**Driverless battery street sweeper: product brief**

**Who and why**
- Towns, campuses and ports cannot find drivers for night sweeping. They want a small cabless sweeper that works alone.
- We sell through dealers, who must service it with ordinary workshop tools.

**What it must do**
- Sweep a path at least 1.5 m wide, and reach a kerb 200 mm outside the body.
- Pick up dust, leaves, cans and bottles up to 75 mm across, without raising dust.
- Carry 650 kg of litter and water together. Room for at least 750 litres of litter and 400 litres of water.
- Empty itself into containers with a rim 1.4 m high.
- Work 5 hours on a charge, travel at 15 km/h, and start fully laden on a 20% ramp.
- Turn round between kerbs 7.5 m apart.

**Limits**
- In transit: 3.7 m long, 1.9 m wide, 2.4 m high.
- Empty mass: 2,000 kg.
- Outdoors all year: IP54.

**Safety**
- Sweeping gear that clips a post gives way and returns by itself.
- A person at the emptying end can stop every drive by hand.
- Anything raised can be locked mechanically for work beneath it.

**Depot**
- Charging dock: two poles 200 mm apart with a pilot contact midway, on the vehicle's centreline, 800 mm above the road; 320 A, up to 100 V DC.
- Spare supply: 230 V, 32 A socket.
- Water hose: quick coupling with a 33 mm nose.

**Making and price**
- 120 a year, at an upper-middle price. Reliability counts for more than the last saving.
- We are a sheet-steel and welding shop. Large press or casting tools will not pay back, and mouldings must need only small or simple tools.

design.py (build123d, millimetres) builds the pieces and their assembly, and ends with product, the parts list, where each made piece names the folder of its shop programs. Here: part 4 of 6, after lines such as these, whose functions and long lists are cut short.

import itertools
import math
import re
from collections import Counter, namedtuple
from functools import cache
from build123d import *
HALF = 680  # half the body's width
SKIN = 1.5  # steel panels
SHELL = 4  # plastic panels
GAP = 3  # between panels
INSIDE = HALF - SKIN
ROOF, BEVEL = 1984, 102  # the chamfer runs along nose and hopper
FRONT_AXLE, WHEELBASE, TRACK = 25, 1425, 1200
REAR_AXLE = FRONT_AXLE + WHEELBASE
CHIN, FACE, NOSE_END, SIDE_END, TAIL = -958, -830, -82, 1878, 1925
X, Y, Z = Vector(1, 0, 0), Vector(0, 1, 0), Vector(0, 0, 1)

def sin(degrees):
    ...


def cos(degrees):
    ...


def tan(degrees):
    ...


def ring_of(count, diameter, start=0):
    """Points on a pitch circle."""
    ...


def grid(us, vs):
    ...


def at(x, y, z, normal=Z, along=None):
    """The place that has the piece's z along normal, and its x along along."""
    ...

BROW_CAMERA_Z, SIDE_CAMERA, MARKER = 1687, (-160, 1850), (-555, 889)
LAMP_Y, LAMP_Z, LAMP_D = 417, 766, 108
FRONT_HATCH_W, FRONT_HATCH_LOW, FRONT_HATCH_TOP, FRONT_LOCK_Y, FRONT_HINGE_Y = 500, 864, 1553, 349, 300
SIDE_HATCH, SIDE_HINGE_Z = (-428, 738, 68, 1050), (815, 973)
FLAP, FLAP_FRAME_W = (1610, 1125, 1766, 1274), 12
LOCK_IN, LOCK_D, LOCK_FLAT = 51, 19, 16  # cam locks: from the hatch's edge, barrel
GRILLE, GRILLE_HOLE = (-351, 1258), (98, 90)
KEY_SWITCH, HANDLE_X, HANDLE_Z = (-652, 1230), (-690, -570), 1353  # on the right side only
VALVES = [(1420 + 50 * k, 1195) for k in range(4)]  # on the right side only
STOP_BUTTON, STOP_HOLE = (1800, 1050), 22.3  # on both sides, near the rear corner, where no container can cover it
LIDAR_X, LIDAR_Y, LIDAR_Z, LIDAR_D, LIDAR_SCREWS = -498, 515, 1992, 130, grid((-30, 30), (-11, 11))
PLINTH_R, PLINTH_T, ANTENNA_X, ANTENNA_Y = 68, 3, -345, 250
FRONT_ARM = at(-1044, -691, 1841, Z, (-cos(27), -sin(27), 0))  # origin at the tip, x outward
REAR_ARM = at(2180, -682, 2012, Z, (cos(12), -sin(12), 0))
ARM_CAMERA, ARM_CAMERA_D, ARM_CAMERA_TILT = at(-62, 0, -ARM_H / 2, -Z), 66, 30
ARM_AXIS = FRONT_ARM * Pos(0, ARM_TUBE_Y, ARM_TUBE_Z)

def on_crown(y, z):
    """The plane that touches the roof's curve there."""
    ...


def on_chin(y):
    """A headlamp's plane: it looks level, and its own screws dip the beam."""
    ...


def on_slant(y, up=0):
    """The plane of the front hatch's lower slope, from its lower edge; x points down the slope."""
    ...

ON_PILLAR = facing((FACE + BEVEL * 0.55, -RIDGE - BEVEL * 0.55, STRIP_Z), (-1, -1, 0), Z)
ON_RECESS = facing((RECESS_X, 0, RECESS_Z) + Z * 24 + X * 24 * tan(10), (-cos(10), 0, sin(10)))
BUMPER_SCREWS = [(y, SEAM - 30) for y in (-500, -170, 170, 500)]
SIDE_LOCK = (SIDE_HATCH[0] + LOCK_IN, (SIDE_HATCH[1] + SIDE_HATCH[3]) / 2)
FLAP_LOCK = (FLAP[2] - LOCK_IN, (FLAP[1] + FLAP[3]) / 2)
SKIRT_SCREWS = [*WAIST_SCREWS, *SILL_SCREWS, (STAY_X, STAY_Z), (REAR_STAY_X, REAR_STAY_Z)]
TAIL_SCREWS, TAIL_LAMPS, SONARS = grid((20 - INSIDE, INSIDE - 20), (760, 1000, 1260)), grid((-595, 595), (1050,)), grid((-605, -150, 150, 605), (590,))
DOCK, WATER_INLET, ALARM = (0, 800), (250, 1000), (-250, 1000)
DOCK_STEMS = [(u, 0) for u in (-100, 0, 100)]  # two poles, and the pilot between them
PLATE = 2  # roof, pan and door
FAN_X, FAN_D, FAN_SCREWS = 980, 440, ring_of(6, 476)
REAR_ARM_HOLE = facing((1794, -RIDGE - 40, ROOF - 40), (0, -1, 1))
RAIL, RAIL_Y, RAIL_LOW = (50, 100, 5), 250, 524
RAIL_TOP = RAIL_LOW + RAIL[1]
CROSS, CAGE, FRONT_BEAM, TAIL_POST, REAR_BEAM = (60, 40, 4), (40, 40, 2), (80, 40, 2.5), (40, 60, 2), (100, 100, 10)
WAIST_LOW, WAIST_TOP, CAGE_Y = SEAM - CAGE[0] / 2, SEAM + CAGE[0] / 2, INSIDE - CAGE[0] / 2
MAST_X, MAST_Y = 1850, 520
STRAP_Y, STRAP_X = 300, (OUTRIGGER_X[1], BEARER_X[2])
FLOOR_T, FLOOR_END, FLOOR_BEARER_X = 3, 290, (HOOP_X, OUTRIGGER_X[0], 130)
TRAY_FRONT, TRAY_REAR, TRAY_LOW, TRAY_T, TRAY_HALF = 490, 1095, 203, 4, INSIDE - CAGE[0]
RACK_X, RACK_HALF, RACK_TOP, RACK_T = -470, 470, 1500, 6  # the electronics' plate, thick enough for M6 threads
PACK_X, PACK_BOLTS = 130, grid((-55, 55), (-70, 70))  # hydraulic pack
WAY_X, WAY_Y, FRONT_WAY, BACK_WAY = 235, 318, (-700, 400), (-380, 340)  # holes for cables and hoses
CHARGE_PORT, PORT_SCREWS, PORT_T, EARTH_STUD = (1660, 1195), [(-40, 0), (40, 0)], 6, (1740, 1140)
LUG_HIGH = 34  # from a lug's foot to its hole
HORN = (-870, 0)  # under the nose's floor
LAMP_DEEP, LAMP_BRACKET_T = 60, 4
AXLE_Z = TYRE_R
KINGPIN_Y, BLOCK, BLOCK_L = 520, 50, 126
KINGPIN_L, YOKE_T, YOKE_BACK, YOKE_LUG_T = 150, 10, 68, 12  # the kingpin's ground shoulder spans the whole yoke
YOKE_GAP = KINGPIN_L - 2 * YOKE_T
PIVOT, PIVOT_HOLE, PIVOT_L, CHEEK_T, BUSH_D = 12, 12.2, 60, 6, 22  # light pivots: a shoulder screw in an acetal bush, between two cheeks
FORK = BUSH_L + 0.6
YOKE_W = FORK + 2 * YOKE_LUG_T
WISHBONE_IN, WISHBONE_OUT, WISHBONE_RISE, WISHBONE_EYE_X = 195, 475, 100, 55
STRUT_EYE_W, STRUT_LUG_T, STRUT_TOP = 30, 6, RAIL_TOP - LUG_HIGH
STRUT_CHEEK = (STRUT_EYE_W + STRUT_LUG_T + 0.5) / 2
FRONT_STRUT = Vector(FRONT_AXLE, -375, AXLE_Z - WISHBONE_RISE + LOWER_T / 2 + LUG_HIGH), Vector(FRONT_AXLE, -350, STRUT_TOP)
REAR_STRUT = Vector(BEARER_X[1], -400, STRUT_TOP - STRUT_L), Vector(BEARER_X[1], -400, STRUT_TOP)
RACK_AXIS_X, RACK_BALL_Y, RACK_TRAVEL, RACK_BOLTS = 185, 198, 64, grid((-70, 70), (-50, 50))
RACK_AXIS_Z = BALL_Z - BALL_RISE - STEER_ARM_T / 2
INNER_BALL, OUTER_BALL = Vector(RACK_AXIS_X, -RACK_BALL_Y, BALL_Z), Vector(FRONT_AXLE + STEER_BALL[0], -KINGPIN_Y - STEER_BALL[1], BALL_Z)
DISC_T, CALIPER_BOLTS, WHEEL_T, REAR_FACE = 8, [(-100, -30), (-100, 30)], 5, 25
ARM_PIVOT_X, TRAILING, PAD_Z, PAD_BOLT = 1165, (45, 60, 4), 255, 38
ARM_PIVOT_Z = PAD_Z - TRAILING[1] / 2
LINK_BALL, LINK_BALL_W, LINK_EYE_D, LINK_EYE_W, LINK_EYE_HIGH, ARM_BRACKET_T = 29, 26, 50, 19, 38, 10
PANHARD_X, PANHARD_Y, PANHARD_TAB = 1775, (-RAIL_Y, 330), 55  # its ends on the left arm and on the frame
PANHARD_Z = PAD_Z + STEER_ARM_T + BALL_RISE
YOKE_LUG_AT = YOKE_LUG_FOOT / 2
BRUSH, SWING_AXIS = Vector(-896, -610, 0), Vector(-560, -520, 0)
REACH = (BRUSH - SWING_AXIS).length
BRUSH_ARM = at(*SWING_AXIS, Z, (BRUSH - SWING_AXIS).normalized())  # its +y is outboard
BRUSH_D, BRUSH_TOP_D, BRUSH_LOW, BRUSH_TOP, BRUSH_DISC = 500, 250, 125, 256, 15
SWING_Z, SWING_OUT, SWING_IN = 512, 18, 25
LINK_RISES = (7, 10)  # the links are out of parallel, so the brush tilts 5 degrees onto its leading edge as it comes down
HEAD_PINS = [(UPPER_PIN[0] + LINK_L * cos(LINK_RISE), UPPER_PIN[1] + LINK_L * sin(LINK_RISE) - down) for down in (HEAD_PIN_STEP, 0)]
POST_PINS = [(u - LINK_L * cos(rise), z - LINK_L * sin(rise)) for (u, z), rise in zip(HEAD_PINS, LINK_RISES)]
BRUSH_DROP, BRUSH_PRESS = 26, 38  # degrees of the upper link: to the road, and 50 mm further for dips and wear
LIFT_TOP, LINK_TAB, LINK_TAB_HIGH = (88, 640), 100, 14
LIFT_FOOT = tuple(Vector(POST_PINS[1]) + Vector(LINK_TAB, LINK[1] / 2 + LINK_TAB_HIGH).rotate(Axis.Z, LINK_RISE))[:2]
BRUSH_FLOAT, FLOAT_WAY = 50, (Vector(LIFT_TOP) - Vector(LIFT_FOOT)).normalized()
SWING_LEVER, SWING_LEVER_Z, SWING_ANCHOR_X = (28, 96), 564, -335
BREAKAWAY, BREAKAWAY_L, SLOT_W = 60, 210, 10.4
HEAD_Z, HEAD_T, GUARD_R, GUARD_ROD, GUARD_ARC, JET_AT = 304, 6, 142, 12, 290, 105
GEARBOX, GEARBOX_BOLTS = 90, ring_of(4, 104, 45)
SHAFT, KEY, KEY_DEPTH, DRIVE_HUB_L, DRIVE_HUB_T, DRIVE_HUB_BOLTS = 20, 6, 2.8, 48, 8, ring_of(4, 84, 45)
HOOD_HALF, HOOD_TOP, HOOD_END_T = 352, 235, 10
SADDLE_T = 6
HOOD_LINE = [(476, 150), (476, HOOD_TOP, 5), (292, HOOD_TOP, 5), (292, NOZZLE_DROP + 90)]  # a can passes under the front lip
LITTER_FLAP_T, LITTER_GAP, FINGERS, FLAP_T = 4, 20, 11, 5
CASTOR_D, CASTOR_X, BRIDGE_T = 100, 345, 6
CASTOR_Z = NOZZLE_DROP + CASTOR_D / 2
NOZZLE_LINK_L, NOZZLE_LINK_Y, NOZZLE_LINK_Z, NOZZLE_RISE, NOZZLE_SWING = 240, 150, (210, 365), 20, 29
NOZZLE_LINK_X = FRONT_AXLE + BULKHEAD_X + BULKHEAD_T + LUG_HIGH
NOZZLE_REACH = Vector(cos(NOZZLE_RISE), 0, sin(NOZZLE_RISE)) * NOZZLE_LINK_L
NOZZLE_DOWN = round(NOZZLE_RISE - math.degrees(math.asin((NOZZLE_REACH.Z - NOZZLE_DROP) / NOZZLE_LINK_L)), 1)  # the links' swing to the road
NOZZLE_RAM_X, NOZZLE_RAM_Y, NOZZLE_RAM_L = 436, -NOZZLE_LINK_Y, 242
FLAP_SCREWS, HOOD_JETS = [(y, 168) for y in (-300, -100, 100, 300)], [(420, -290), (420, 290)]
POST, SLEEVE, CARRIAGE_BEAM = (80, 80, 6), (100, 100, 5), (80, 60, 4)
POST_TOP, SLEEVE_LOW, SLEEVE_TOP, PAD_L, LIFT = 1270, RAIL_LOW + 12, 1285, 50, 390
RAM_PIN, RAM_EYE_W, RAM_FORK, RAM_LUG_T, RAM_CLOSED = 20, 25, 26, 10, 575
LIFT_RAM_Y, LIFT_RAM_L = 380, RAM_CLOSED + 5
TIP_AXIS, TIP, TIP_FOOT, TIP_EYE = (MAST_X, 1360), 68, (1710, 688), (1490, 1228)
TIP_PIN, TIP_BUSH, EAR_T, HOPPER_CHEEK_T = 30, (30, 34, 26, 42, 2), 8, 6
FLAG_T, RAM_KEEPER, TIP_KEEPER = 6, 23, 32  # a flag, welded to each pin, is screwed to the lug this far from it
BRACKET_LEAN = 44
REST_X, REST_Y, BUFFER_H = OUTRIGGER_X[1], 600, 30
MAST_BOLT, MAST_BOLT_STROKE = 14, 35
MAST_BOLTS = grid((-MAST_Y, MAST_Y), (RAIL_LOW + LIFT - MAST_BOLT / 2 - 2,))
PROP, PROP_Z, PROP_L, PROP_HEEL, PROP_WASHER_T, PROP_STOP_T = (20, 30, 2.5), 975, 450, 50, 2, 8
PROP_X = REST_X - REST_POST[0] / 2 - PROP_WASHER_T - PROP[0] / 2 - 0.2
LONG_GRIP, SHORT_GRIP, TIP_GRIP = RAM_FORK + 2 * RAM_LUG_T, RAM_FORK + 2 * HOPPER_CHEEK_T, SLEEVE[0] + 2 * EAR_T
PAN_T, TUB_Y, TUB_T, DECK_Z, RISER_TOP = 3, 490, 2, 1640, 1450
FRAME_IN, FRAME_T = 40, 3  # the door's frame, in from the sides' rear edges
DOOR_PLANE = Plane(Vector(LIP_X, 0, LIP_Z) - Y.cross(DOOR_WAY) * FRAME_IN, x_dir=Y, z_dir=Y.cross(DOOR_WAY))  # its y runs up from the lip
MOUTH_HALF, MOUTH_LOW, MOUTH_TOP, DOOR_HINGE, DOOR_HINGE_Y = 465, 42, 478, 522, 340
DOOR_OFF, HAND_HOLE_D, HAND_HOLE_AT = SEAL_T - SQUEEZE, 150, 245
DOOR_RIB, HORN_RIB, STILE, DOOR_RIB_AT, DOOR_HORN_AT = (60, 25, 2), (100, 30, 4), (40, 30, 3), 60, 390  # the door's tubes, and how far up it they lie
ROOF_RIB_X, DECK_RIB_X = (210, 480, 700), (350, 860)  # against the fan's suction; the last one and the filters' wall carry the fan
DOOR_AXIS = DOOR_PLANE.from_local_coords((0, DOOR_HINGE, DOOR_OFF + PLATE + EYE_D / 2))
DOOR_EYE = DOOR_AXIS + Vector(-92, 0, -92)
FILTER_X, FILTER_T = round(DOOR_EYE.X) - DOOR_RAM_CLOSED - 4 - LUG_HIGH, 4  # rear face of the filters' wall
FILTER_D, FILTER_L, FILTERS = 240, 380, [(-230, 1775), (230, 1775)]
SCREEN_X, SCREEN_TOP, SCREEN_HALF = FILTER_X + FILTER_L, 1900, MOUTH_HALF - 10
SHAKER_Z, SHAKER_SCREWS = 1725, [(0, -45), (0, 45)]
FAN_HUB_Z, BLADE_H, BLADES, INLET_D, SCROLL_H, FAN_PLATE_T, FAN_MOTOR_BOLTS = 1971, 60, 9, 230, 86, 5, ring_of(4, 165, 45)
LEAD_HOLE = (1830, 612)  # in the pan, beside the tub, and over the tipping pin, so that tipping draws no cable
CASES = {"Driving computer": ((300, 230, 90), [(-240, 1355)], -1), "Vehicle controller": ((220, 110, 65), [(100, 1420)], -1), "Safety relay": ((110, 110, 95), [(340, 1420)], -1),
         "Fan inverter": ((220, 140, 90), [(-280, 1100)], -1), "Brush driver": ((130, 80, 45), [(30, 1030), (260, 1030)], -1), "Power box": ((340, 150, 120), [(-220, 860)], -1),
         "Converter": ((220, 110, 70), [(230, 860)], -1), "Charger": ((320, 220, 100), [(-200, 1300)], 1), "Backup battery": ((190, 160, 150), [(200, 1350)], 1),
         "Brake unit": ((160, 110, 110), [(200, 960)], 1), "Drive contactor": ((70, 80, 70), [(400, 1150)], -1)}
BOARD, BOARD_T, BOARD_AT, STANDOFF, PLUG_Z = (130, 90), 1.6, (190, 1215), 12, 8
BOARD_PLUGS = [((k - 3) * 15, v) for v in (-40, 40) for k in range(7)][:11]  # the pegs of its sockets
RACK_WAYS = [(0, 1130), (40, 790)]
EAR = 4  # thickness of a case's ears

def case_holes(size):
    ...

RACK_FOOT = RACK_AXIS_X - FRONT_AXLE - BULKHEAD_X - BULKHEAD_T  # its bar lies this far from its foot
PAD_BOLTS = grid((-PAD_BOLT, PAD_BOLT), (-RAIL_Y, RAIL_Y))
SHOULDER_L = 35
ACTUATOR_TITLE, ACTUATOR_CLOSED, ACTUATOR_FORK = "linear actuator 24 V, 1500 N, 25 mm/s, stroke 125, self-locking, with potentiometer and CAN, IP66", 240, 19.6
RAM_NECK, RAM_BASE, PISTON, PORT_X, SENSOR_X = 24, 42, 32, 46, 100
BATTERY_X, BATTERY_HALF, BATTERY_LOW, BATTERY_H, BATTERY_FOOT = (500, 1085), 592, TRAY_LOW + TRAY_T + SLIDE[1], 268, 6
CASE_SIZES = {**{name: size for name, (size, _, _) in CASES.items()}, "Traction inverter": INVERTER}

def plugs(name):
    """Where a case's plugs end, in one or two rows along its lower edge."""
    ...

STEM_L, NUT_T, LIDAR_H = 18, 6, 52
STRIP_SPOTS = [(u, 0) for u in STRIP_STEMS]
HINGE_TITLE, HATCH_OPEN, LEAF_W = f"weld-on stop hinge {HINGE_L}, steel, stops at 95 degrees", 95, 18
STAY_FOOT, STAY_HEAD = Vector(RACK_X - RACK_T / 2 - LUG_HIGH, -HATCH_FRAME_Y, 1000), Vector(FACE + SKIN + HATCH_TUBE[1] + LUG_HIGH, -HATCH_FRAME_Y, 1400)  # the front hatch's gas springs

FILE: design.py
# ---- Where the pieces go
PAIRED = ("lower wishbone", "upper wishbone", "yoke", "knuckle", "front wheel", "tie rod", "rear wheel", "brush post", "upper link", "lower link", "brush head", "brush",
          "swing pin", "swing case", "swing rod", "lift case", "lift rod", "nozzle link", "nozzle wheel", "mast barrel", "mast rod", "mast bolt", "tip barrel", "tip rod",
          "side hatch", "side lock", "front lock", "stop button")
SIDES, PANELS = ("left", "right"), ("front", "cap", "pillar", "nose side", "rear side", "tail", "rear beam", "rack back", "lamp", "floor")  # parts of the frame that are fitted out by themselves
Copy = namedtuple("Copy", "name piece side zone body place shape box")
COPIES = []


def fit(make, **places):
    """The copies of a piece at these places, listed by the body that carries them."""
    shapes = []
    for body, spots in places.items():
        zone = body.replace("_", " ")
        for place in spots:
            side = SIDES[place.position.Y > 0]
            shapes.append(place * make())
            body = f"{side} {zone}" if zone in PAIRED else "frame" if zone in PANELS else "hopper" if zone.startswith("hopper") else zone
            COPIES.append(Copy(f"{make.piece}-{len(shapes)}", make.piece, side, zone, body, place, shapes[-1], shapes[-1].bounding_box(optimal=False)))
    return shapes


def mirrored(vector, side="right"):
    return Vector(vector.X, vector.Y if side == "left" else -vector.Y, vector.Z)


def both(*places, flip=Y):
    """Places on the left, and their mirror images; the piece is symmetric across its own axis flip."""
    planes = [Plane(place) for place in places]
    return [*places, *[at(*mirrored(p.origin), mirrored(p.z_dir) * (-1 if flip is Z else 1), mirrored(p.x_dir) * (-1 if flip is X else 1)) for p in planes]]


def each(places, *moves):
    return [place * move for place in places for move in moves]


def spread(places, spots, z=0):
    return each(places, *[Pos(*spot, z) for spot in spots])


def over(places, z):
    return each(places, Pos(0, 0, z))


def under(places, z):
    """Facing the other way, this far behind."""
    return each(places, Rot(180, 0, 0) * Pos(0, 0, z))


def ends(places, z):
    return over(places, z) + under(places, z)


def ram(foot, head, pin, turn=1):
    """The places of a cylinder's or actuator's two parts."""
    return [at(*end, pin * turn, (Vector(head) - Vector(foot)).normalized()) for end in (foot, head)]


def flag_seat(eyes, way, grip, toward):
    """Where a pin's flag lies, on the lug beside the first of these eyes."""
    return at(*eyes[0].position + way * grip / 2, way, toward)


def on_side(spot, y=HALF):
    """On the left side, looking out."""
    return at(spot[0], -y, spot[1], -Y, X)


def on_tail(spots):
    return [at(TAIL, y, z, X, Y) for y, z in spots]


HERE = [Location()]
IN_SKIN = both(Pos(0, SKIN / 2 - HALF, 0))
CROSS_Z, TRAY_Z = RAIL_TOP + CROSS[1] / 2, TRAY_LOW + TRAY_T
ARMS_FRONT, ARMS_REAR = both(FRONT_ARM), both(REAR_ARM)
LIDARS = both(Pos(LIDAR_X, -LIDAR_Y, LIDAR_Z))

# Front corners
KINGPINS, SPINDLES = both(at(FRONT_AXLE, -KINGPIN_Y, AXLE_Z, Z, -Y)), both(at(FRONT_AXLE, -KINGPIN_Y, AXLE_Z, -Y))
LOWER_Z, UPPER_Z = AXLE_Z - WISHBONE_RISE, AXLE_Z + WISHBONE_RISE
INNER_PIVOTS, OUTER_PIVOTS = ({z: both(at(FRONT_AXLE, -y, z, -X)) for z in (LOWER_Z, UPPER_Z)} for y in (WISHBONE_IN, WISHBONE_OUT))
LOWER_EYES, UPPER_EYES = (OUTER_PIVOTS[z] + ends(INNER_PIVOTS[z], WISHBONE_EYE_X) for z in (LOWER_Z, UPPER_Z))
INNER_BOLTS, OUTER_BOLTS = (pivots[LOWER_Z] + pivots[UPPER_Z] for pivots in (INNER_PIVOTS, OUTER_PIVOTS))
YOKE_LUGS = both(*[at(FRONT_AXLE + x, YOKE_LUG_AT - KINGPIN_Y, AXLE_Z + up * (YOKE_GAP / 2 + YOKE_T), X * up, Y) for x, up in grid((-(YOKE_W + FORK) / 4, (YOKE_W + FORK) / 4), (-1, 1))], flip=Z)
FRONT_WHEELS = over(SPINDLES, TRACK / 2 - KINGPIN_Y)
FRONT_STRUTS, REAR_STRUTS = (both(at(*low, (high - low).normalized(), pin)) for (low, high), pin in ((FRONT_STRUT, X), (REAR_STRUT, Y)))
STRUT_FEET, STRUT_HEADS = ([both(at(*strut[k], pin)) for strut, pin in ((FRONT_STRUT, -X), (REAR_STRUT, Y))] for k in (0, 1))
STRUT_GRIP = 2 * STRUT_CHEEK + STRUT_LUG_T
UPPER_STRUT_LUGS = both(*[at(*FRONT_STRUT[1] + Vector(x, 0, LUG_HIGH), -X, Y) for x in (-STRUT_CHEEK, STRUT_CHEEK)], *[at(*REAR_STRUT[1] + Vector(0, y, LUG_HIGH), Y) for y in (-STRUT_CHEEK, STRUT_CHEEK)], flip=Z)
LOWER_STRUT_LUGS = both(*[at(*FRONT_STRUT[0] + Vector(x, 0, -LUG_HIGH), X, Y) for x in (-STRUT_CHEEK, STRUT_CHEEK)], flip=Z)
RACK_SEAT = [at(RACK_AXIS_X - RACK_FOOT, 0, RACK_AXIS_Z, X, Y)]
INNER_BALLS, OUTER_BALLS = both(Pos(INNER_BALL)), both(Pos(OUTER_BALL))

# Rear axle
AXLE_LINK, HUB_FACES = [at(ARM_PIVOT_X, 0, ARM_PIVOT_Z, -Y)], both(at(REAR_AXLE, -TRACK / 2 - REAR_FACE, AXLE_Z, -Y))
LINK_GRIP = LINK_BALL_W + 2 * ARM_BRACKET_T
PANHARD_ENDS = dict(rear_axle=[at(PANHARD_X, PANHARD_Y[0], PANHARD_Z, Z, -X)], frame=[Pos(PANHARD_X, PANHARD_Y[1], PANHARD_Z)])
AXLE_SEATS = spread([Pos(REAR_AXLE, 0, PAD_Z - TRAILING[1])], PAD_BOLTS)
CHEEK_Y, PIVOT_GRIP = (FORK + CHEEK_T) / 2, FORK + 2 * CHEEK_T

# Brush arms
BRUSH_ARMS, SWING_PINS = both(BRUSH_ARM), both(at(SWING_AXIS.X, SWING_AXIS.Y, SWING_Z, Z, -X))
OUTBOARD = Plane(BRUSH_ARM).y_dir
LOWER_LINKS, UPPER_LINKS = (both(BRUSH_ARM * at(u, 0, z, (cos(rise), 0, sin(rise)), Y), flip=X) for (u, z), rise in zip(POST_PINS, LINK_RISES))
POST_PIVOTS, HEAD_PIVOTS = ([both(BRUSH_ARM * at(u, 0, z, Y)) for u, z in pins] for pins in (POST_PINS, HEAD_PINS))
BRUSH_HEADS = each(BRUSH_ARMS, Pos(REACH, 0, HEAD_Z))
BRUSH_HUBS = over(BRUSH_HEADS, BRUSH_TOP - HEAD_Z)
JETS = under(spread(BRUSH_HEADS, [(JET_AT, 0)]), HEAD_T)
SWING_ANCHOR = Vector(SWING_ANCHOR_X, -RAIL_Y - RAIL[0] / 2 - LUG_HIGH, SWING_LEVER_Z)
SWING_CASES, SWING_RODS = (both(end, flip=Z) for end in ram(SWING_ANCHOR, (BRUSH_ARM * Pos(SWING_LEVER[0], -SWING_LEVER[1], SWING_LEVER_Z)).position, Z))
BREAKAWAYS = both(at(*SWING_ANCHOR, X, Z))
LIFT_CASES, LIFT_RODS = (both(end, flip=Z) for end in ram(*[(BRUSH_ARM * Pos(u, 0, z)).position for u, z in (LIFT_TOP, LIFT_FOOT)], -OUTBOARD))
SLOT_PINS = dict(swing_pin=both(Pos(SWING_ANCHOR)), lift_case=LIFT_CASES, frame=both(Pos(SWING_ANCHOR + X * BREAKAWAY_L)))

# Nozzle
LINK_FEET = dict(nozzle_link=both(on_side((NOZZLE_LINK_X, NOZZLE_LINK_Z[0]), NOZZLE_LINK_Y)), top_link=[at(NOZZLE_LINK_X, NOZZLE_LINK_Y, NOZZLE_LINK_Z[1], Y)])
LINK_HEADS = {body: [Pos(NOZZLE_REACH) * place for place in places] for body, places in LINK_FEET.items()}
FRAME_PIVOTS, NOZZLE_PIVOTS = (sum(links.values(), []) for links in (LINK_FEET, LINK_HEADS))
LOW_CHEEKS, HIGH_CHEEKS = ([at(NOZZLE_LINK_X + NOZZLE_REACH.X, side * NOZZLE_LINK_Y + y, HOOD_TOP + SADDLE_T, -Y) for y in (-CHEEK_Y, CHEEK_Y)] for side in (-1, 1))
NOZZLE_CASE, NOZZLE_ROD = ([end] for end in ram(*[(NOZZLE_RAM_X, NOZZLE_RAM_Y, RAIL_TOP - LUG_HIGH - drop) for drop in (0, NOZZLE_RAM_L)], Y))
CASTORS = both(on_side((CASTOR_X, CASTOR_Z), HOOD_HALF + HOOD_END_T))
FRAME_TABS = [at(NOZZLE_RAM_X, NOZZLE_RAM_Y, RAIL_TOP, Y), *both(at(*STAY_FOOT + X * LUG_HIGH, -Y, Z), flip=Z)]
STAY_FEET, STAY_HEADS = both(at(*STAY_FOOT, Y)), both(at(*STAY_HEAD, Y))
STAYS = both(at(*STAY_FOOT, (STAY_HEAD - STAY_FOOT).normalized(), Y))
FORK_PINS = dict(swing_rod=both(Pos(SWING_RODS[0].position)), lift_rod=LIFT_RODS, nozzle_case=NOZZLE_CASE, frame=STAY_FEET, front_hatch=STAY_HEADS)
FLOAT_GRIP, FLOAT_PIN = SHOULDER_L - 0.4, under(NOZZLE_ROD, 0)
REAR_FLAP_X, LITTER_FLAP_X = HOOD_LINE[0][0] + FLAP_T, HOOD_LINE[3][0] - LITTER_FLAP_T  # their outer faces

# Mast, hopper, fan and door
MASTS = both(Pos(MAST_X, -MAST_Y, 0))
PROP_PIVOT, PROP_SHOULDER = [at(PROP_X, -REST_Y, PROP_Z, -X)], 65

SHAKER_SEAT = [at(SCREEN_X, 0, SHAKER_Z, -X, Y)]
RAM_CHEEK, HOPPER_CHEEK_Y = (RAM_FORK + RAM_LUG_T) / 2, (RAM_FORK + HOPPER_CHEEK_T) / 2
LIFT_BARRELS, LIFT_PISTONS = (both(end, flip=Z) for end in ram(*[(MAST_X, -LIFT_RAM_Y, RAIL_LOW + LUG_HIGH + up) for up in (0, LIFT_RAM_L)], -Y))
TIP_BARRELS, TIP_PISTONS = (both(end, flip=Z) for end in ram(*[(x, -MAST_Y, z) for x, z in (TIP_FOOT, TIP_EYE)], -Y))
TIP_PIVOTS = both(on_side(TIP_AXIS, MAST_Y))
DOOR_FOOT = Vector(FILTER_X + LUG_HIGH, 0, DOOR_EYE.Z)
DOOR_BARREL, DOOR_PISTON = ([end] for end in ram(DOOR_FOOT, DOOR_EYE, -Y))
DOORWAY, TUB_INSIDE = [DOOR_PLANE.location], TUB_Y - TUB_T / 2
HOPPER_RIBS = dict(hopper_roof=[at(x, -TUB_INSIDE, ROOF - PLATE - CAGE[1] / 2, Y) for x in ROOF_RIB_X], hopper_deck=[at(x, -TUB_INSIDE, DECK_Z + SKIN + CAGE[1] / 2, Y) for x in DECK_RIB_X],
                   hopper_doorway=each(DOORWAY, at(-TUB_INSIDE, DOOR_HINGE, -FRAME_T - CAGE[1] / 2, X)))
LONG_PINS = dict(frame=both(flag_seat(LIFT_BARRELS, Y, LONG_GRIP, -Z)), hopper=[flag_seat(DOOR_BARREL, -Y, LONG_GRIP, -X)],
                 carriage=both(flag_seat(LIFT_PISTONS, Y, LONG_GRIP, Z), flag_seat(TIP_BARRELS, -Y, LONG_GRIP, (MAST_X - SLEEVE[0] / 2 - TIP_FOOT[0], 0, -BRACKET_LEAN))))
SHORT_PINS = dict(hopper=both(flag_seat(TIP_PISTONS, -Y, SHORT_GRIP, Z)), door=[flag_seat(DOOR_PISTON, -Y, SHORT_GRIP, DOOR_PLANE.from_local_coords((0, DOOR_HORN_AT, DOOR_OFF)) - DOOR_EYE)])
RAM_PINS = {body: LONG_PINS.get(body, []) + SHORT_PINS.get(body, []) for body in LONG_PINS | SHORT_PINS}
TIP_PINS = both(flag_seat(TIP_PIVOTS, -Y, TIP_GRIP, -Z))
FLAG_SCREWS = {body: spread(places, [(RAM_KEEPER, 0)], FLAG_T) + spread(TIP_PINS * (body == "carriage"), [(TIP_KEEPER, 0)], FLAG_T) for body, places in RAM_PINS.items()}
DOOR_PIVOTS = both(at(*DOOR_AXIS - Y * DOOR_HINGE_Y, -Y))
FAN_HUB, FAN_SEAT = [Pos(FAN_X, 0, FAN_HUB_Z)], [Pos(FAN_X, 0, ROOF + FAN_PLATE_T)]
SCROLL_SEAT = [Pos(FAN_X, 0, ROOF - PLATE - SCROLL_H)]
FILTER_SEATS = [at(FILTER_X, y, z, X, Y) for y, z in FILTERS]
STRUT_PINS = dict(frame=STRUT_HEADS[0] + STRUT_HEADS[1], lower_wishbone=STRUT_FEET[0], rear_axle=STRUT_FEET[1])
PIVOT_PINS = dict(frame=FRAME_PIVOTS, nozzle=NOZZLE_PIVOTS, brush_post=POST_PIVOTS[0] + POST_PIVOTS[1], brush_head=HEAD_PIVOTS[0] + HEAD_PIVOTS[1], hopper=DOOR_PIVOTS)
SHOULDERS = dict(brush=over(BRUSH_HUBS, DRIVE_HUB_T), fan=over(FAN_HUB, DRIVE_HUB_T))

# Electronics and fittings
RACK_FRONT, RACK_BACK = RACK_X - RACK_T / 2, RACK_X + RACK_T / 2
CASE_SEATS = {name: [at(RACK_X + way * RACK_T / 2, y, z, X * way, Y * way) for y, z in spots] for name, (_, spots, way) in CASES.items()}
CASE_SEATS["Traction inverter"] = [at(MAST_X - REAR_BEAM[0] / 2, 0, RAIL_LOW - REAR_BEAM[1] / 2, -X, Y)]
BOARD_SEAT = [at(RACK_BACK - STANDOFF, *BOARD_AT, -X, -Y)]
COVER_SEAT = [at(RACK_FRONT, *BOARD_AT, -X, -Y)]
SOCKET_SEAT = [on_side(CHARGE_PORT, TRAY_HALF)]
HEADLAMPS = both(on_chin(-LAMP_Y).location)
HORNS = dict(frame=[at(*HORN, WAIST_TOP, -Z)], tail=on_tail([ALARM]))
VENTS = both(at(GRILLE[0], SKIN - INSIDE, GRILLE[1], Y))
AMBER_LAMPS = both(ON_PILLAR.location)
ANTENNAS = both(Pos(ANTENNA_X, -ANTENNA_Y, ROOF))
CAP_CAMERAS, SIDE_CAMERAS, MARKERS = [on_crown(0, BROW_CAMERA_Z).location, ON_RECESS.location], both(on_side(SIDE_CAMERA)), both(on_side(MARKER))
SPRAY_VALVES = [at(x, HALF, z, Y) for x, z in VALVES]
STOP_SEATS = both(on_side(STOP_BUTTON))
KEY_SEAT, HANDLE_SEAT = [at(KEY_SWITCH[0], INSIDE, KEY_SWITCH[1], Y)], [at(sum(HANDLE_X) / 2, INSIDE, HANDLE_Z, Y)]
SKIRT_SEATS, STRAP_SEATS = both(*[on_side(spot) for spot in SKIRT_SCREWS]), spread(HERE, grid(STRAP_X, (-STRAP_Y, STRAP_Y)), WAIST_LOW)
EARTH_SEAT = [at(EARTH_STUD[0], PORT_T - TRAY_HALF, EARTH_STUD[1], Y, -X)]
BUMPER_SEATS = [at(CHIN + SKIN - SHELL, y, z, -X) for y, z in BUMPER_SCREWS]
HOOD_SPRAYS = under(spread(HERE, HOOD_JETS), PLATE - HOOD_TOP)
PANEL_NUTS = dict(nose_side=under(SIDE_CAMERAS + MARKERS + KEY_SEAT, SKIN), rear_side=under(SPRAY_VALVES, SKIN), tail=under(on_tail([*TAIL_LAMPS, *SONARS, WATER_INLET, ALARM, *MAST_BOLTS]) + spread(on_tail([DOCK]), DOCK_STEMS), SKIN),
                  lamp=under(HEADLAMPS, LAMP_DEEP + LAMP_BRACKET_T), floor=under(HORNS["frame"], FLOOR_T),
                  pillar=under(spread(AMBER_LAMPS, STRIP_SPOTS), SHELL), cap=under(ANTENNAS + CAP_CAMERAS[1:], SHELL) + under(CAP_CAMERAS[:1], SHELL + 0.25), brush_head=under(JETS, HEAD_T), nozzle=under(HOOD_SPRAYS, PLATE))
FRONT_HINGES = [at(FACE + SKIN / 2, y, FRONT_HATCH_TOP + GAP / 2, -X, -Y) for y in (-FRONT_HINGE_Y, FRONT_HINGE_Y)]
SIDE_HINGES = both(*[at(SIDE_HATCH[2] + GAP / 2, SKIN / 2 - HALF, z, -Y, -Z) for z in SIDE_HINGE_Z], flip=X)
FLAP_HINGE = [at(FLAP[0] - GAP / 2, SKIN / 2 - HALF, FLAP_LOCK[1], -Y, Z)]
FRONT_LOCKS, SIDE_LOCKS, FLAP_LOCKS = both(on_slant(-FRONT_LOCK_Y, LOCK_IN).location), both(on_side(SIDE_LOCK) * Rot(0, 0, 180)), [on_side(FLAP_LOCK)]
HATCH_STOPS = dict(front=both(at(FACE + 1.5 * SKIN, -FRONT_HATCH_W - GAP - 2, 1100, -X, Z)), nose_side=both(at(SIDE_HATCH[0] - GAP - 2, 1.5 * SKIN - HALF, SIDE_LOCK[1] + 70, -Y, Z)),
                   rear_side=[at(FLAP[2] + GAP + 2, 1.5 * SKIN - HALF, FLAP_LOCK[1] - 42, -Y, Z)])
PLUG_SEATS = dict(front_lock=FRONT_LOCKS, side_lock=SIDE_LOCKS, flap_lock=FLAP_LOCKS)
CASE_SCREWS = {zone: [place for name in names for place in spread(CASE_SEATS[name], case_holes(CASE_SIZES[name]), EAR)] for zone, names in
               dict(frame=[name for name in CASES if CASES[name][2] < 0], rack_back=[name for name in CASES if CASES[name][2] > 0], rear_beam=["Traction inverter"]).items()}


# ---- Joins, joints and steps, written from the pieces' names
def named(names, on=""):
    return [c for name in names.split(", ") for c in COPIES if c.piece == name and re.search(on, f"{c.side} {c.zone}")]


def one(name, on=""):
    return named(name, on)[0].name


def joined(kind, firsts, seconds):
    """A join for every two of these copies that lie together on one body."""
    return [[a.name, b.name, kind] for a in named(firsts) for b in named(seconds) if a.body == b.body and a.box.wrapped.Distance(b.box.wrapped) < SEAM_GAP]


def seated(kind, firsts, seconds):
    """A join wherever two of these copies touch."""
    shapes = {c.name: c.shape for c in COPIES}
    return [[a, b, kind] for a, b, _ in joined(kind, firsts, seconds) if (firsts != seconds or a < b) and shapes[a].distance_to(shapes[b]) < SEAM_GAP]


def weldment(names):
    return seated("weld", names, names)


def xyz(vector, digits=9):
    return [round(n, digits) + 0 for n in vector]


def joint(name, kind, on, moves, place, reach=None, axis=None, **more):
    """A joint at a place; its axis is the place's z unless given."""
    return {"name": name, "type": kind, "on": on, "moves": moves, "at": xyz(place.position), "axis": xyz(axis or Plane(place).z_dir), **({"range": list(reach)} if reach else {}), **more}


def in_slot(name, on, moves, place, along, travel, **more):
    """An actuator's pin, which turns and slides in a slot."""
    return joint(name, "turn-slide", on, moves, place, axis=along, about=xyz(Plane(place).z_dir), range={"slide": [0, travel], "turn": [-10, 10]}, **more)


def pin(first, second, place, **more):
    return {"between": [first, second], "at": xyz(place.position), "axis": xyz(Plane(place).z_dir), **more}


def drive(name, fixed, moving, rated, peak, speed, **more):
    return {"joint": name, "by": [fixed, moving], "rated": rated, "peak": peak, "speed": speed, **more}


def way_in(moves, side, place=None):
    """Moves from a copy's place outward: a vector as on the left side, three lengths along the copy's own axes, or one along its z."""
    path = [mirrored(move, side) if isinstance(move, Vector) else (place * Pos(move if isinstance(move, tuple) else (0, 0, move))).position - place.position for move in moves]
    return {"path": [xyz(move) for move in path]} if len(path) > 1 else {"from": xyz(path[0].normalized()), "travel": round(path[0].length, 1)}


def put(names, *moves, on=""):
    """Steps for these pieces; copies of a piece that come the same way share one."""
    steps = {}
    for c in named(names, on):
        way = way_in(moves, c.side, c.place) if moves else {}
        steps.setdefault((c.piece, c.side, c.zone, str(way)), {"put": [], **way})["put"].append(c.name)
    return list(steps.values())


def put_units(names, *moves, on=""):
    """Steps for bought units, whose parts come together."""
    return [{"put": [c.name for c in unit], **way_in(moves, unit[0].side, unit[0].place)} for unit in zip(*[named(name, on) for name in names.split(", ")])]


def aside(name, steps, *moves, side="left"):
    """A group that is built aside, and its way in."""
    return [{"group": name, "steps": steps}, {"put": [f"@{name}"], **way_in(moves, side)}]


def pair_aside(name, steps, *moves):
    return [step for side in SIDES for step in aside(f"{side} {name}", steps(side), *moves, side=side)]


def bolted(names, on=""):
    """Bolts, screws, nuts and pins go in along their own axes."""
    return [step for name in names.split(", ") for step in put(name, named(name)[0].box.diagonal // 1 + 10, on=on)]


def pinned(places, *moves):
    """Pins go in with their flags welded on, and are screwed fast."""
    steps = []
    for place in places:
        shaft, plate, keeper = (min(named(names), key=lambda c: (c.place.position - place.position).length) for names in (PINS, "Ram pin flag, Tip pin flag", "Flag screw"))
        way = way_in(moves, shaft.side, place)
        steps += [{"group": shaft.name, "steps": [{"put": [shaft.name]}, {"put": [plate.name], **way_in([20], shaft.side, place)}]}, {"put": [f"@{shaft.name}"], **way}, {"put": [keeper.name], **way}]
    return steps


def side_joints(k):
    """The joints of one side. Angles count alike on both: wheels forward, brushes inward, arms outward and downward."""
    side, hand = SIDES[k], (1, -1)[k]
    of = lambda body: f"{side} {body}"
    across_arm, seated_pins = mirrored(OUTBOARD, side) * hand, {of("brush float.slide"): 0, of("breakaway"): 0}
    lowered = {**seated_pins, of("brush lift"): BRUSH_DROP}
    # The controller swings a brush only when it is lowered, and lifts it only near the middle, where the bumper and skirt are cut away
    return [
        joint(of("wishbone"), "hinge", "frame", of("lower wishbone"), INNER_PIVOTS[LOWER_Z][k], (-BUMP, BUMP), -X * hand),
        joint(of("upper wishbone"), "hinge", "frame", of("upper wishbone"), INNER_PIVOTS[UPPER_Z][k], axis=-X * hand),
        joint(of("yoke"), "hinge", of("lower wishbone"), of("yoke"), OUTER_PIVOTS[LOWER_Z][k]),
        joint(of("kingpin"), "hinge", of("yoke"), of("knuckle"), KINGPINS[k]),
        joint(of("front wheel"), "hinge", of("knuckle"), of("front wheel"), FRONT_WHEELS[k], axis=-Y),
        joint(of("tie rod"), "ball", "rack", of("tie rod"), INNER_BALLS[k], (-15, 15)),
        joint(of("rear wheel"), "hinge", "rear axle", of("rear wheel"), HUB_FACES[k], axis=-Y),
        joint(of("brush swing"), "hinge", "frame", of("brush post"), SWING_PINS[k], (-SWING_IN, SWING_OUT), Z * hand, after=lowered),
        joint(of("brush lift"), "hinge", of("brush post"), of("upper link"), POST_PIVOTS[1][k], (0, BRUSH_PRESS), across_arm, after=seated_pins),
        joint(of("breakaway"), "slide", "frame", of("swing pin"), SWING_CASES[k], (0, BREAKAWAY), X, after={of("brush float.slide"): 0, of("brush lift"): BRUSH_DROP, of("brush swing"): -SWING_IN / 2},
              holds_by=[one("Breakaway rod", side), one("Breakaway tube", side)]),
        joint(of("swing case"), "hinge", of("swing pin"), of("swing case"), SWING_CASES[k]),
        in_slot(of("brush float"), of("brush post"), of("lift case"), LIFT_CASES[k], -Plane(LIFT_CASES[k]).x_dir, BRUSH_FLOAT, after={of("brush lift"): 0}, holds_by="load"),
        joint(of("lower link"), "hinge", of("brush post"), of("lower link"), POST_PIVOTS[0][k], axis=across_arm),
        joint(of("brush head"), "hinge", of("upper link"), of("brush head"), HEAD_PIVOTS[1][k]),
        joint(of("brush"), "hinge", of("brush head"), of("brush"), BRUSH_HUBS[k], axis=-Z * hand),
        joint(of("swing rod"), "slide", of("swing case"), of("swing rod"), SWING_RODS[k], stroke(SWING_CASES, SWING_RODS, ACTUATOR_CLOSED, 125), Plane(SWING_RODS[k]).x_dir),
        joint(of("lift rod"), "slide", of("lift case"), of("lift rod"), LIFT_RODS[k], stroke(LIFT_CASES, LIFT_RODS, ACTUATOR_CLOSED, 125), Plane(LIFT_RODS[k]).x_dir),
        joint(of("nozzle wheel"), "hinge", "nozzle", of("nozzle wheel"), CASTORS[k], axis=-Y),
        joint(of("mast barrel"), "hinge", "frame", of("mast barrel"), LIFT_BARRELS[k]),
        joint(of("mast rod"), "slide", of("mast barrel"), of("mast rod"), LIFT_PISTONS[k], stroke(LIFT_BARRELS, LIFT_PISTONS, RAM_CLOSED, 400), Z),
        joint(of("tip barrel"), "hinge", "carriage", of("tip barrel"), TIP_BARRELS[k]),
        joint(of("tip rod"), "slide", of("tip barrel"), of("tip rod"), TIP_PISTONS[k], stroke(TIP_BARRELS, TIP_PISTONS, RAM_CLOSED, 400), Plane(TIP_PISTONS[k]).x_dir),
        joint(of("side hatch"), "hinge", "frame", of("side hatch"), SIDE_HINGES[2 * k], (0, HATCH_OPEN), Z * hand, after={of("side lock"): 90}, holds_by="hand"),
        joint(of("side lock"), "hinge", of("side hatch"), of("side lock"), SIDE_LOCKS[k], (0, 90), -Y, holds_by=[one("Lock plug", of("side lock")), one("Lock barrel", of("side hatch"))]),
        joint(of("front lock"), "hinge", "front hatch", of("front lock"), FRONT_LOCKS[k], (0, 90), holds_by=[one("Lock plug", of("front lock")), one("Lock barrel", of("front hatch"))]),
        joint(of("mast bolt"), "slide", "frame", of("mast bolt"), on_tail(MAST_BOLTS)[k], (0, MAST_BOLT_STROKE), -X, after={"hopper lift": LIFT}, holds_by=[one("Mast bolt", side), one("Mast bolt guide", side)]),
        joint(of("stop button"), "slide", "frame", of("stop button"), STOP_SEATS[k], (0, 5), Y * hand, holds_by=[one("Stop button head", side), one("Stop button body", side)]),  # its turn to release is left out
    ]


def side_loops(k):
    of = lambda body: f"{SIDES[k]} {body}"
    return [pin(of("upper wishbone"), of("yoke"), OUTER_PIVOTS[UPPER_Z][k]), pin(of("tie rod"), of("knuckle"), OUTER_BALLS[k], type="ball"), pin(of("lower link"), of("brush head"), HEAD_PIVOTS[0][k]),
            pin(of("swing rod"), of("brush post"), SWING_RODS[k]), pin(of("lift rod"), of("upper link"), LIFT_RODS[k]), pin(of("mast rod"), "carriage", LIFT_PISTONS[k]), pin(of("tip rod"), "hopper", TIP_PISTONS[k])]


def side_drives(side):
    of = lambda body: f"{side} {body}"
    return [drive(of("rear wheel"), one("Axle housing"), one("Half shaft", side), 330, 950, 1060, brake=True),
            drive(of("brush swing"), one("Actuator case", of("swing case")), one("Actuator rod", of("swing rod")), 135, 135, 14, brake=True),
            drive(of("brush lift"), one("Actuator case", of("lift case")), one("Actuator rod", of("lift rod")), 130, 130, 14, brake=True),
            drive(of("brush"), one("Brush motor", side), one("Brush motor shaft", side), 20, 50, 720)]


def side_springs(k):
    # Spring dampers and the hatch's gas springs are each drawn as one solid
    side = SIDES[k]
    ends_of = {"Front strut": (FRONT_STRUT, f"{side} lower wishbone"), "Rear strut": (REAR_STRUT, "rear axle"), ("Locking spring", "Gas spring")[k]: ((STAY_HEAD, STAY_FOOT), "front hatch")}
    return [{"copy": one(name, side), "from": [body, xyz(mirrored(moving, side))], "to": ["frame", xyz(mirrored(fixed, side))]} for name, ((moving, fixed), body) in ends_of.items()]


def pose(down=0, swing=0, turns=3, steering=0, lift=0, tip=0, door=0):
    """All main axes at once. down: 1 with brushes and nozzle on the road; turns: how far the brushes have run."""
    brushes = {f"{side} {name}": value for side in SIDES for name, value in (("brush lift", BRUSH_DROP * down), ("brush swing", swing), ("brush", 360 * turns), ("brush float.slide", 0), ("breakaway", 0))}
    return {**brushes, "nozzle": NOZZLE_DOWN * down, "nozzle float.slide": 0, "fan": 360 * turns, "steering": steering, "hopper lift": lift, "hopper tip": tip, "hopper door": door}


def stroke(feet, heads, closed, travel):
    """What a cylinder's rod can do from where it is drawn."""
    out = round((heads[0].position - feet[0].position).length - closed, 2)
    return -out, travel - out


BUMP, AXLE_ROLL, DOOR_OPEN, PAYLOAD = 5, 2.5, 90, 650  # the suspension's swing and the rear axle's roll each way, the door's swing; kilograms
RIVET_NUTS = "Panel rivet nut, Bumper rivet nut, Strap rivet nut, Battery rivet nut"
PINS = "Long ram pin, Short ram pin, Tip pin"
SEAM_GAP = 0.25  # the widest gap that a weld or a bond bridges
OUT, OFF_FOOT = -Y, (0, 60, 0)  # away from the middle; how a lug leaves its seat


# ---- Cables and hoses
POWER, SIGNAL, EARTH, OIL, WATER = "orange rubber", "black rubber", "green plastic", "dark grey rubber", "blue plastic"
LOOM_X, BACK_LOOM_X, ROOF_LOOM_Z, FLOOR_RUN_Z, TRUNK_Z, LANE = -632, -290, 1560, 790, 585, 14
FREE, TAKEN = "free", Counter()


def turn_of(what):
    TAKEN[what] += 1
    return TAKEN[what] - 1


def lead(d, finish, *route):
    """A cable through corners, rounded to four diameters. A body's name in the route hands it on to that body; a corner after FREE is tied to nothing, and is the slack for a joint."""
    body, corners = "frame", []
    for item in route:
        if isinstance(item, str):
            body = item
        else:
            corners.append((body, Vector(item)))
    legs = [b - a for (_, a), (_, b) in zip(corners, corners[1:])]
    through = [(*corners[0], legs[0])]
    for k, (before, after) in enumerate(zip(legs, legs[1:])):
        (body, corner), cut = corners[k + 1], max(4 * d * tan(before.get_angle(after) / 2), d)
        cut = min(cut, before.length * (0.95 if k == 0 else 0.48), after.length * (0.95 if k == len(legs) - 2 else 0.48))
        through += [(body, corner - before.normalized() * cut, before), (body, corner + after.normalized() * cut, after)]
    through.append((*corners[-1], legs[-1]))
    return {"d": d, "finish": finish, "through": [[body, xyz(point, 1), xyz(way.normalized(), 4)] for body, point, way in through if body != FREE]}


def back(route):
    """A route the other way round."""
    body, tagged = "frame", []
    for item in route:
        body, tagged = (item, tagged) if isinstance(item, str) else (body, [body, item, *tagged])
    return tagged


def sided(side, *route):
    """A route that is written for the left side."""
    return [f"{side} {p}" if p in PAIRED else p if isinstance(p, str) else mirrored(Vector(p), side) for p in route]


def spot(place, *point):
    return (place * Pos(*point)).position


def socket(name, copy=0, drop=38):
    """From a case's next free plug to the loom."""
    seat = CASE_SEATS[name][copy]
    tip = spot(seat, *plugs(name)[turn_of((name, copy))])
    bend = tip - Plane(seat).y_dir * drop
    loom = {-1: LOOM_X - LANE * (turn_of("loom") % 5), 1: BACK_LOOM_X}[CASES[name][2]] if name in CASES else tip.X - 120
    return [tip, bend, Vector(loom, bend.Y, bend.Z)]


def terminal():
    """From the I/O board's next terminal to the loom."""
    u, v = BOARD_PLUGS[turn_of("board")]
    out = math.copysign(BOARD[1] / 2 + 60, v)
    bend = spot(BOARD_SEAT[0], u, out, PLUG_Z)
    return [spot(BOARD_SEAT[0], u, v, PLUG_Z), bend, Vector(LOOM_X - LANE * (turn_of("loom") % 5), bend.Y, bend.Z)]


def linked(d, finish, first, second):
    """Between two plugs on the rack."""
    return lead(d, finish, *first, *second[::-1])


def lane(side):
    """The next free lane of a side's trunk: offsets in height and outward."""
    up, out = divmod(turn_of(side), 5)
    return (1.5 - up) * LANE, (out - 2) * LANE


def trunk(side, end_x, start=None):
    """Round the rack, over the floor, down behind the front axle and along the rail."""
    up, out = lane(side)
    y, z = -WAY_Y - out, FLOOR_RUN_Z + up
    above = {None: [(LOOM_X - 40 + up, -545 - out, z), (-330, -545 - out, z), (-120, y, z)], "back": [(-180, y, z)], "pack": []}[start]
    return sided(side, *above, (WAY_X + up, y, z), (WAY_X + up, y, TRUNK_Z + up), (end_x, y, TRUNK_Z + up))


def through_rack(way):
    (y, z), (u, v) = RACK_WAYS[way], ring_of(6, 32)[turn_of(("rack", way))]
    return [Vector(x, y + u, z + v) for x in (BACK_LOOM_X - 40, LOOM_X - 90)]


def to_inverter(side):
    """Under the rail, to the traction inverter."""
    shift = LANE * turn_of("inverter")
    return trunk(side, 1270 + shift) + sided(side, (1330 + shift, -WAY_Y, 480), (1380 + shift, -150, 480)) + socket("Traction inverter", drop=60)[::-1]


def to_tail(side, y, z):
    """Up behind the tank, to a stem in the rear panel."""
    route = trunk(side, MAST_X - 20 + LANE * (turn_of("tail") % 3))
    return route + [Vector(route[-1].X, route[-1].Y, 700), Vector(MAST_X - 10, y, z), Vector(TAIL - STEM_L, y, z)]


def to_side_bay(side, z, start=None):
    """Out from the trunk and up beside the tank."""
    x = 830 + 18 * turn_of((side, "bay"))
    route = trunk(side, x, start)
    y = -520 - (x - 830) * 0.66
    return route + sided(side, (x, y, route[-1].Z), (x, y, z))


def to_hopper(side, start=None):
    """A loop that hangs from the lift's full height to the carriage, up its sleeve, and past the tipping pin into the hopper's side."""
    u, v = ring_of(5, 30)[turn_of((side, "hopper"))]
    x, y, loop = LEAD_HOLE[0] + u, v - LEAD_HOLE[1], 1600 - u
    return to_side_bay(side, 940 + u, start) + sided(side, (loop, y, 1130), "carriage", (loop, y, 700 - u), (x, y, 700 - u), (x, y, 1050), FREE, (x - 100, y, 1130), (x + 40, y, 1290), "hopper", (x - 12, y, 1450), (x - 55, y, 1600))


def to_tip_barrel(side, along):
    """A loop that hangs from the lift's full height to the tipping cylinder's port or sensor."""
    barrel, y = TIP_BARRELS[0], -MAST_Y - LANE * (turn_of((side, "tip")) - 1)
    return to_side_bay(side, 900, "pack") + sided(side, (1420, y, 1090), "tip barrel", (1420, y, 660 + along), spot(barrel, along, 95, 0), spot(barrel, along, 37, 0))


def to_brush_head(side, below):
    """A loop from the floor to the arm's pivots, and from there beside the links."""
    (u, z), (head_u, head_z) = POST_PINS[1], HEAD_PINS[1]
    beside_arm = lambda u, z: spot(BRUSH_ARM, u, -62, z - below)
    return down_front(side, 670) + sided(side, FREE, (-640, -340, 380), "brush post", beside_arm(u - 10, z), FREE, beside_arm((u + head_u) / 2, z + 110), "brush head", beside_arm(head_u + 10, head_z))


def from_roof(*route):
    """Down from the roof cap to the driving computer."""
    end = socket("Driving computer")
    x, y, _ = Vector(route[-1])
    return lead(5, SIGNAL, *route, (x, y, ROOF_LOOM_Z), (end[-1].X, end[-1].Y, ROOF_LOOM_Z - 40), *end[::-1])


def stem_end(place, more=35):
    return [spot(place, 0, 0, -STEM_L), spot(place, 0, 0, -STEM_L - more)]


def down_front(side, z):
    """Through the floor, ahead of the rack."""
    shift = LANE * (turn_of((side, "front")) - 1.5)
    return sided(side, (FRONT_WAY[0], shift - FRONT_WAY[1], 800), (FRONT_WAY[0], shift - FRONT_WAY[1], z))


def down_back(side, z):
    shift = LANE * (turn_of((side, "back")) - 1)
    return sided(side, (BACK_WAY[0] + shift, -BACK_WAY[1], 780), (BACK_WAY[0] + shift, -BACK_WAY[1], z))


def side_harness(k):
    side = SIDES[k]
    head, jet = BRUSH_HEADS[0], spot(JETS[0], 0, 0, -STEM_L)
    into_camera = lambda place: stem_end(place * ARM_CAMERA)[::-1]
    lamp, amber, marker = HEADLAMPS[0] * Pos(0, 0, -LAMP_DEEP), spread(AMBER_LAMPS[:1], STRIP_SPOTS)[0], MARKERS[0]
    tail_y = lambda y: y if k == 0 else -y
    stop_x, stop_z = STOP_BUTTON
    cables = [
        linked(7, POWER, socket("Power box"), socket("Brush driver", k)),
        lead(8, POWER, *socket("Brush driver", k), *to_brush_head(side, 30), *sided(side, spot(head, -30, -120, 30), spot(head, 0, -110, 30), spot(head, 0, -GEARBOX / 2, 30))),
        lead(6, SIGNAL, *terminal(), *down_front(side, 670), *sided(side, FREE, (-760, -380, 420), "lift case", spot(LIFT_CASES[0], 175, 42, 60), spot(LIFT_CASES[0], 175, 42, 0), spot(LIFT_CASES[0], 137, 42, 0))),
        lead(6, SIGNAL, *terminal(), *down_front(side, 610), *sided(side, (-560, -365, 610), (-330, -365, 612), FREE, (-320, -490, 620), "swing case", spot(SWING_CASES[0], 100, 105, 0), spot(SWING_CASES[0], 100, 61, 0))),
        lead(6, SIGNAL, *socket("Vehicle controller"), *sided(side, (-760, -300, 800), *stem_end(lamp, 60)[::-1])),
        lead(5, SIGNAL, *sided(side, *stem_end(lamp, 40), (-700, -560, 860), *stem_end(marker)[::-1])),
        lead(5, SIGNAL, *socket("Vehicle controller"), *sided(side, (-660, -420, 1420), (-660, -540, 1420), *stem_end(amber)[::-1])),
        lead(5, SIGNAL, *socket("Vehicle controller"), *sided(side, (-640, -420, 1400), (-640, -600, 1400), (GRILLE[0], -645, 1400), (GRILLE[0], -645, GRILLE[1] + 40))),
        lead(9, SIGNAL, *socket("Vehicle controller"), *to_tail(side, tail_y(SONARS[1][0]), SONARS[1][1])),
        lead(6, SIGNAL, *socket("Safety relay"), *to_tail(side, 0, 0)[:-2], *sided(side, (1912, -400, 720), (1912, -585, 720), (1885, -632, 760), (1885, -632, stop_z - 60), (stop_x, -640, stop_z - 40), (stop_x, -640, stop_z - 9))),
        from_roof(*sided(side, LIDARS[0].position, LIDARS[0].position - Z * 100)), from_roof(*sided(side, *stem_end(ANTENNAS[0]))), from_roof(*sided(side, *stem_end(SIDE_CAMERAS[0], 60))),
        from_roof(*sided(side, *into_camera(FRONT_ARM)[::-1], spot(ARM_AXIS, -100, 0, 34), spot(ARM_AXIS, -135, 0, 0), spot(ARM_AXIS, -620, 0, 0))),
        lead(5, SIGNAL, *socket("Driving computer"), *to_hopper(side), *sided(side, REAR_ARM_HOLE.origin - REAR_ARM_HOLE.z_dir * 60, REAR_ARM_HOLE.origin + REAR_ARM_HOLE.z_dir * 22, spot(REAR_ARM, -262, 0, 0), *into_camera(REAR_ARM))),
        # The brake hose follows the upper wishbone and crosses the kingpin's axis, inside the rim
        lead(6, OIL, *socket("Brake unit"), *down_back(side, 618), *sided(side, (-80, -300, 618), FREE, (-90, -280, 430), "upper wishbone", (-45, -350, 436), (-45, -410, 436), FREE, (FRONT_AXLE + 25, -480, 440),
                                                                          "knuckle", (FRONT_AXLE - 20, -540, 436), (-76, -550, 405), (-76, -550, AXLE_Z + 45))),
        lead(21, POWER, *sided(side, (960, -300, BATTERY_LOW + BATTERY_H + 10), (1060, -300, 542), (1815, -300, 542), (1815, -300, 720), (1815, DOCK_STEMS[0][0], DOCK[1]), (TAIL - STEM_L, DOCK_STEMS[0][0], DOCK[1]))),
    ]
    for finish, d, port in ((OIL, 10, PORT_X - 10), (OIL, 10, PORT_X + 2), (SIGNAL, 5, PORT_X + 14)):  # both chambers of each cylinder, and its stroke sensor
        lift = spot(LIFT_BARRELS[0], port, 37, 0)
        cables += [lead(d, finish, *manifold(), *trunk(side, 1600, "pack"), *sided(side, lift - X * 120, "mast barrel", lift)), lead(d, finish, *manifold(), *to_tip_barrel(side, port))]
    to_valve = lambda place: [spot(place, 0, 0, -STEM_L - 60) - Z * 200, *stem_end(place, 60)[::-1]]
    cables += [lead(8, WATER, *back(to_valve(SPRAY_VALVES[k])), *back(to_side_bay("right", 900)), *to_brush_head(side, 10), *sided(side, spot(head, -10, -100, 80), spot(head, JET_AT, -60, 80), jet + Z * 68, jet))]
    spray, y = spot(HOOD_SPRAYS[0], 0, 0, -STEM_L), 545 + LANE * k
    return cables + [lead(8, WATER, *back(to_valve(SPRAY_VALVES[2 + k])), (1000, y, 880), (1000, y, 720), (760, y, 720), (640, y, 645),
                          *sided(side, (570, -500, 645), (560, -500, 550), (480, -500, 550), (480, -530, 170), FREE, spray + Z * 300, "nozzle", spray))]


def manifold():
    """From the hydraulic pack's next port."""
    row, column = divmod(turn_of("manifold"), 5)
    port = Vector(PACK_X + 75, (column - 2) * 30, FLOOR_RUN_Z + 40 - 30 * row)
    return [port, port + X * 50]
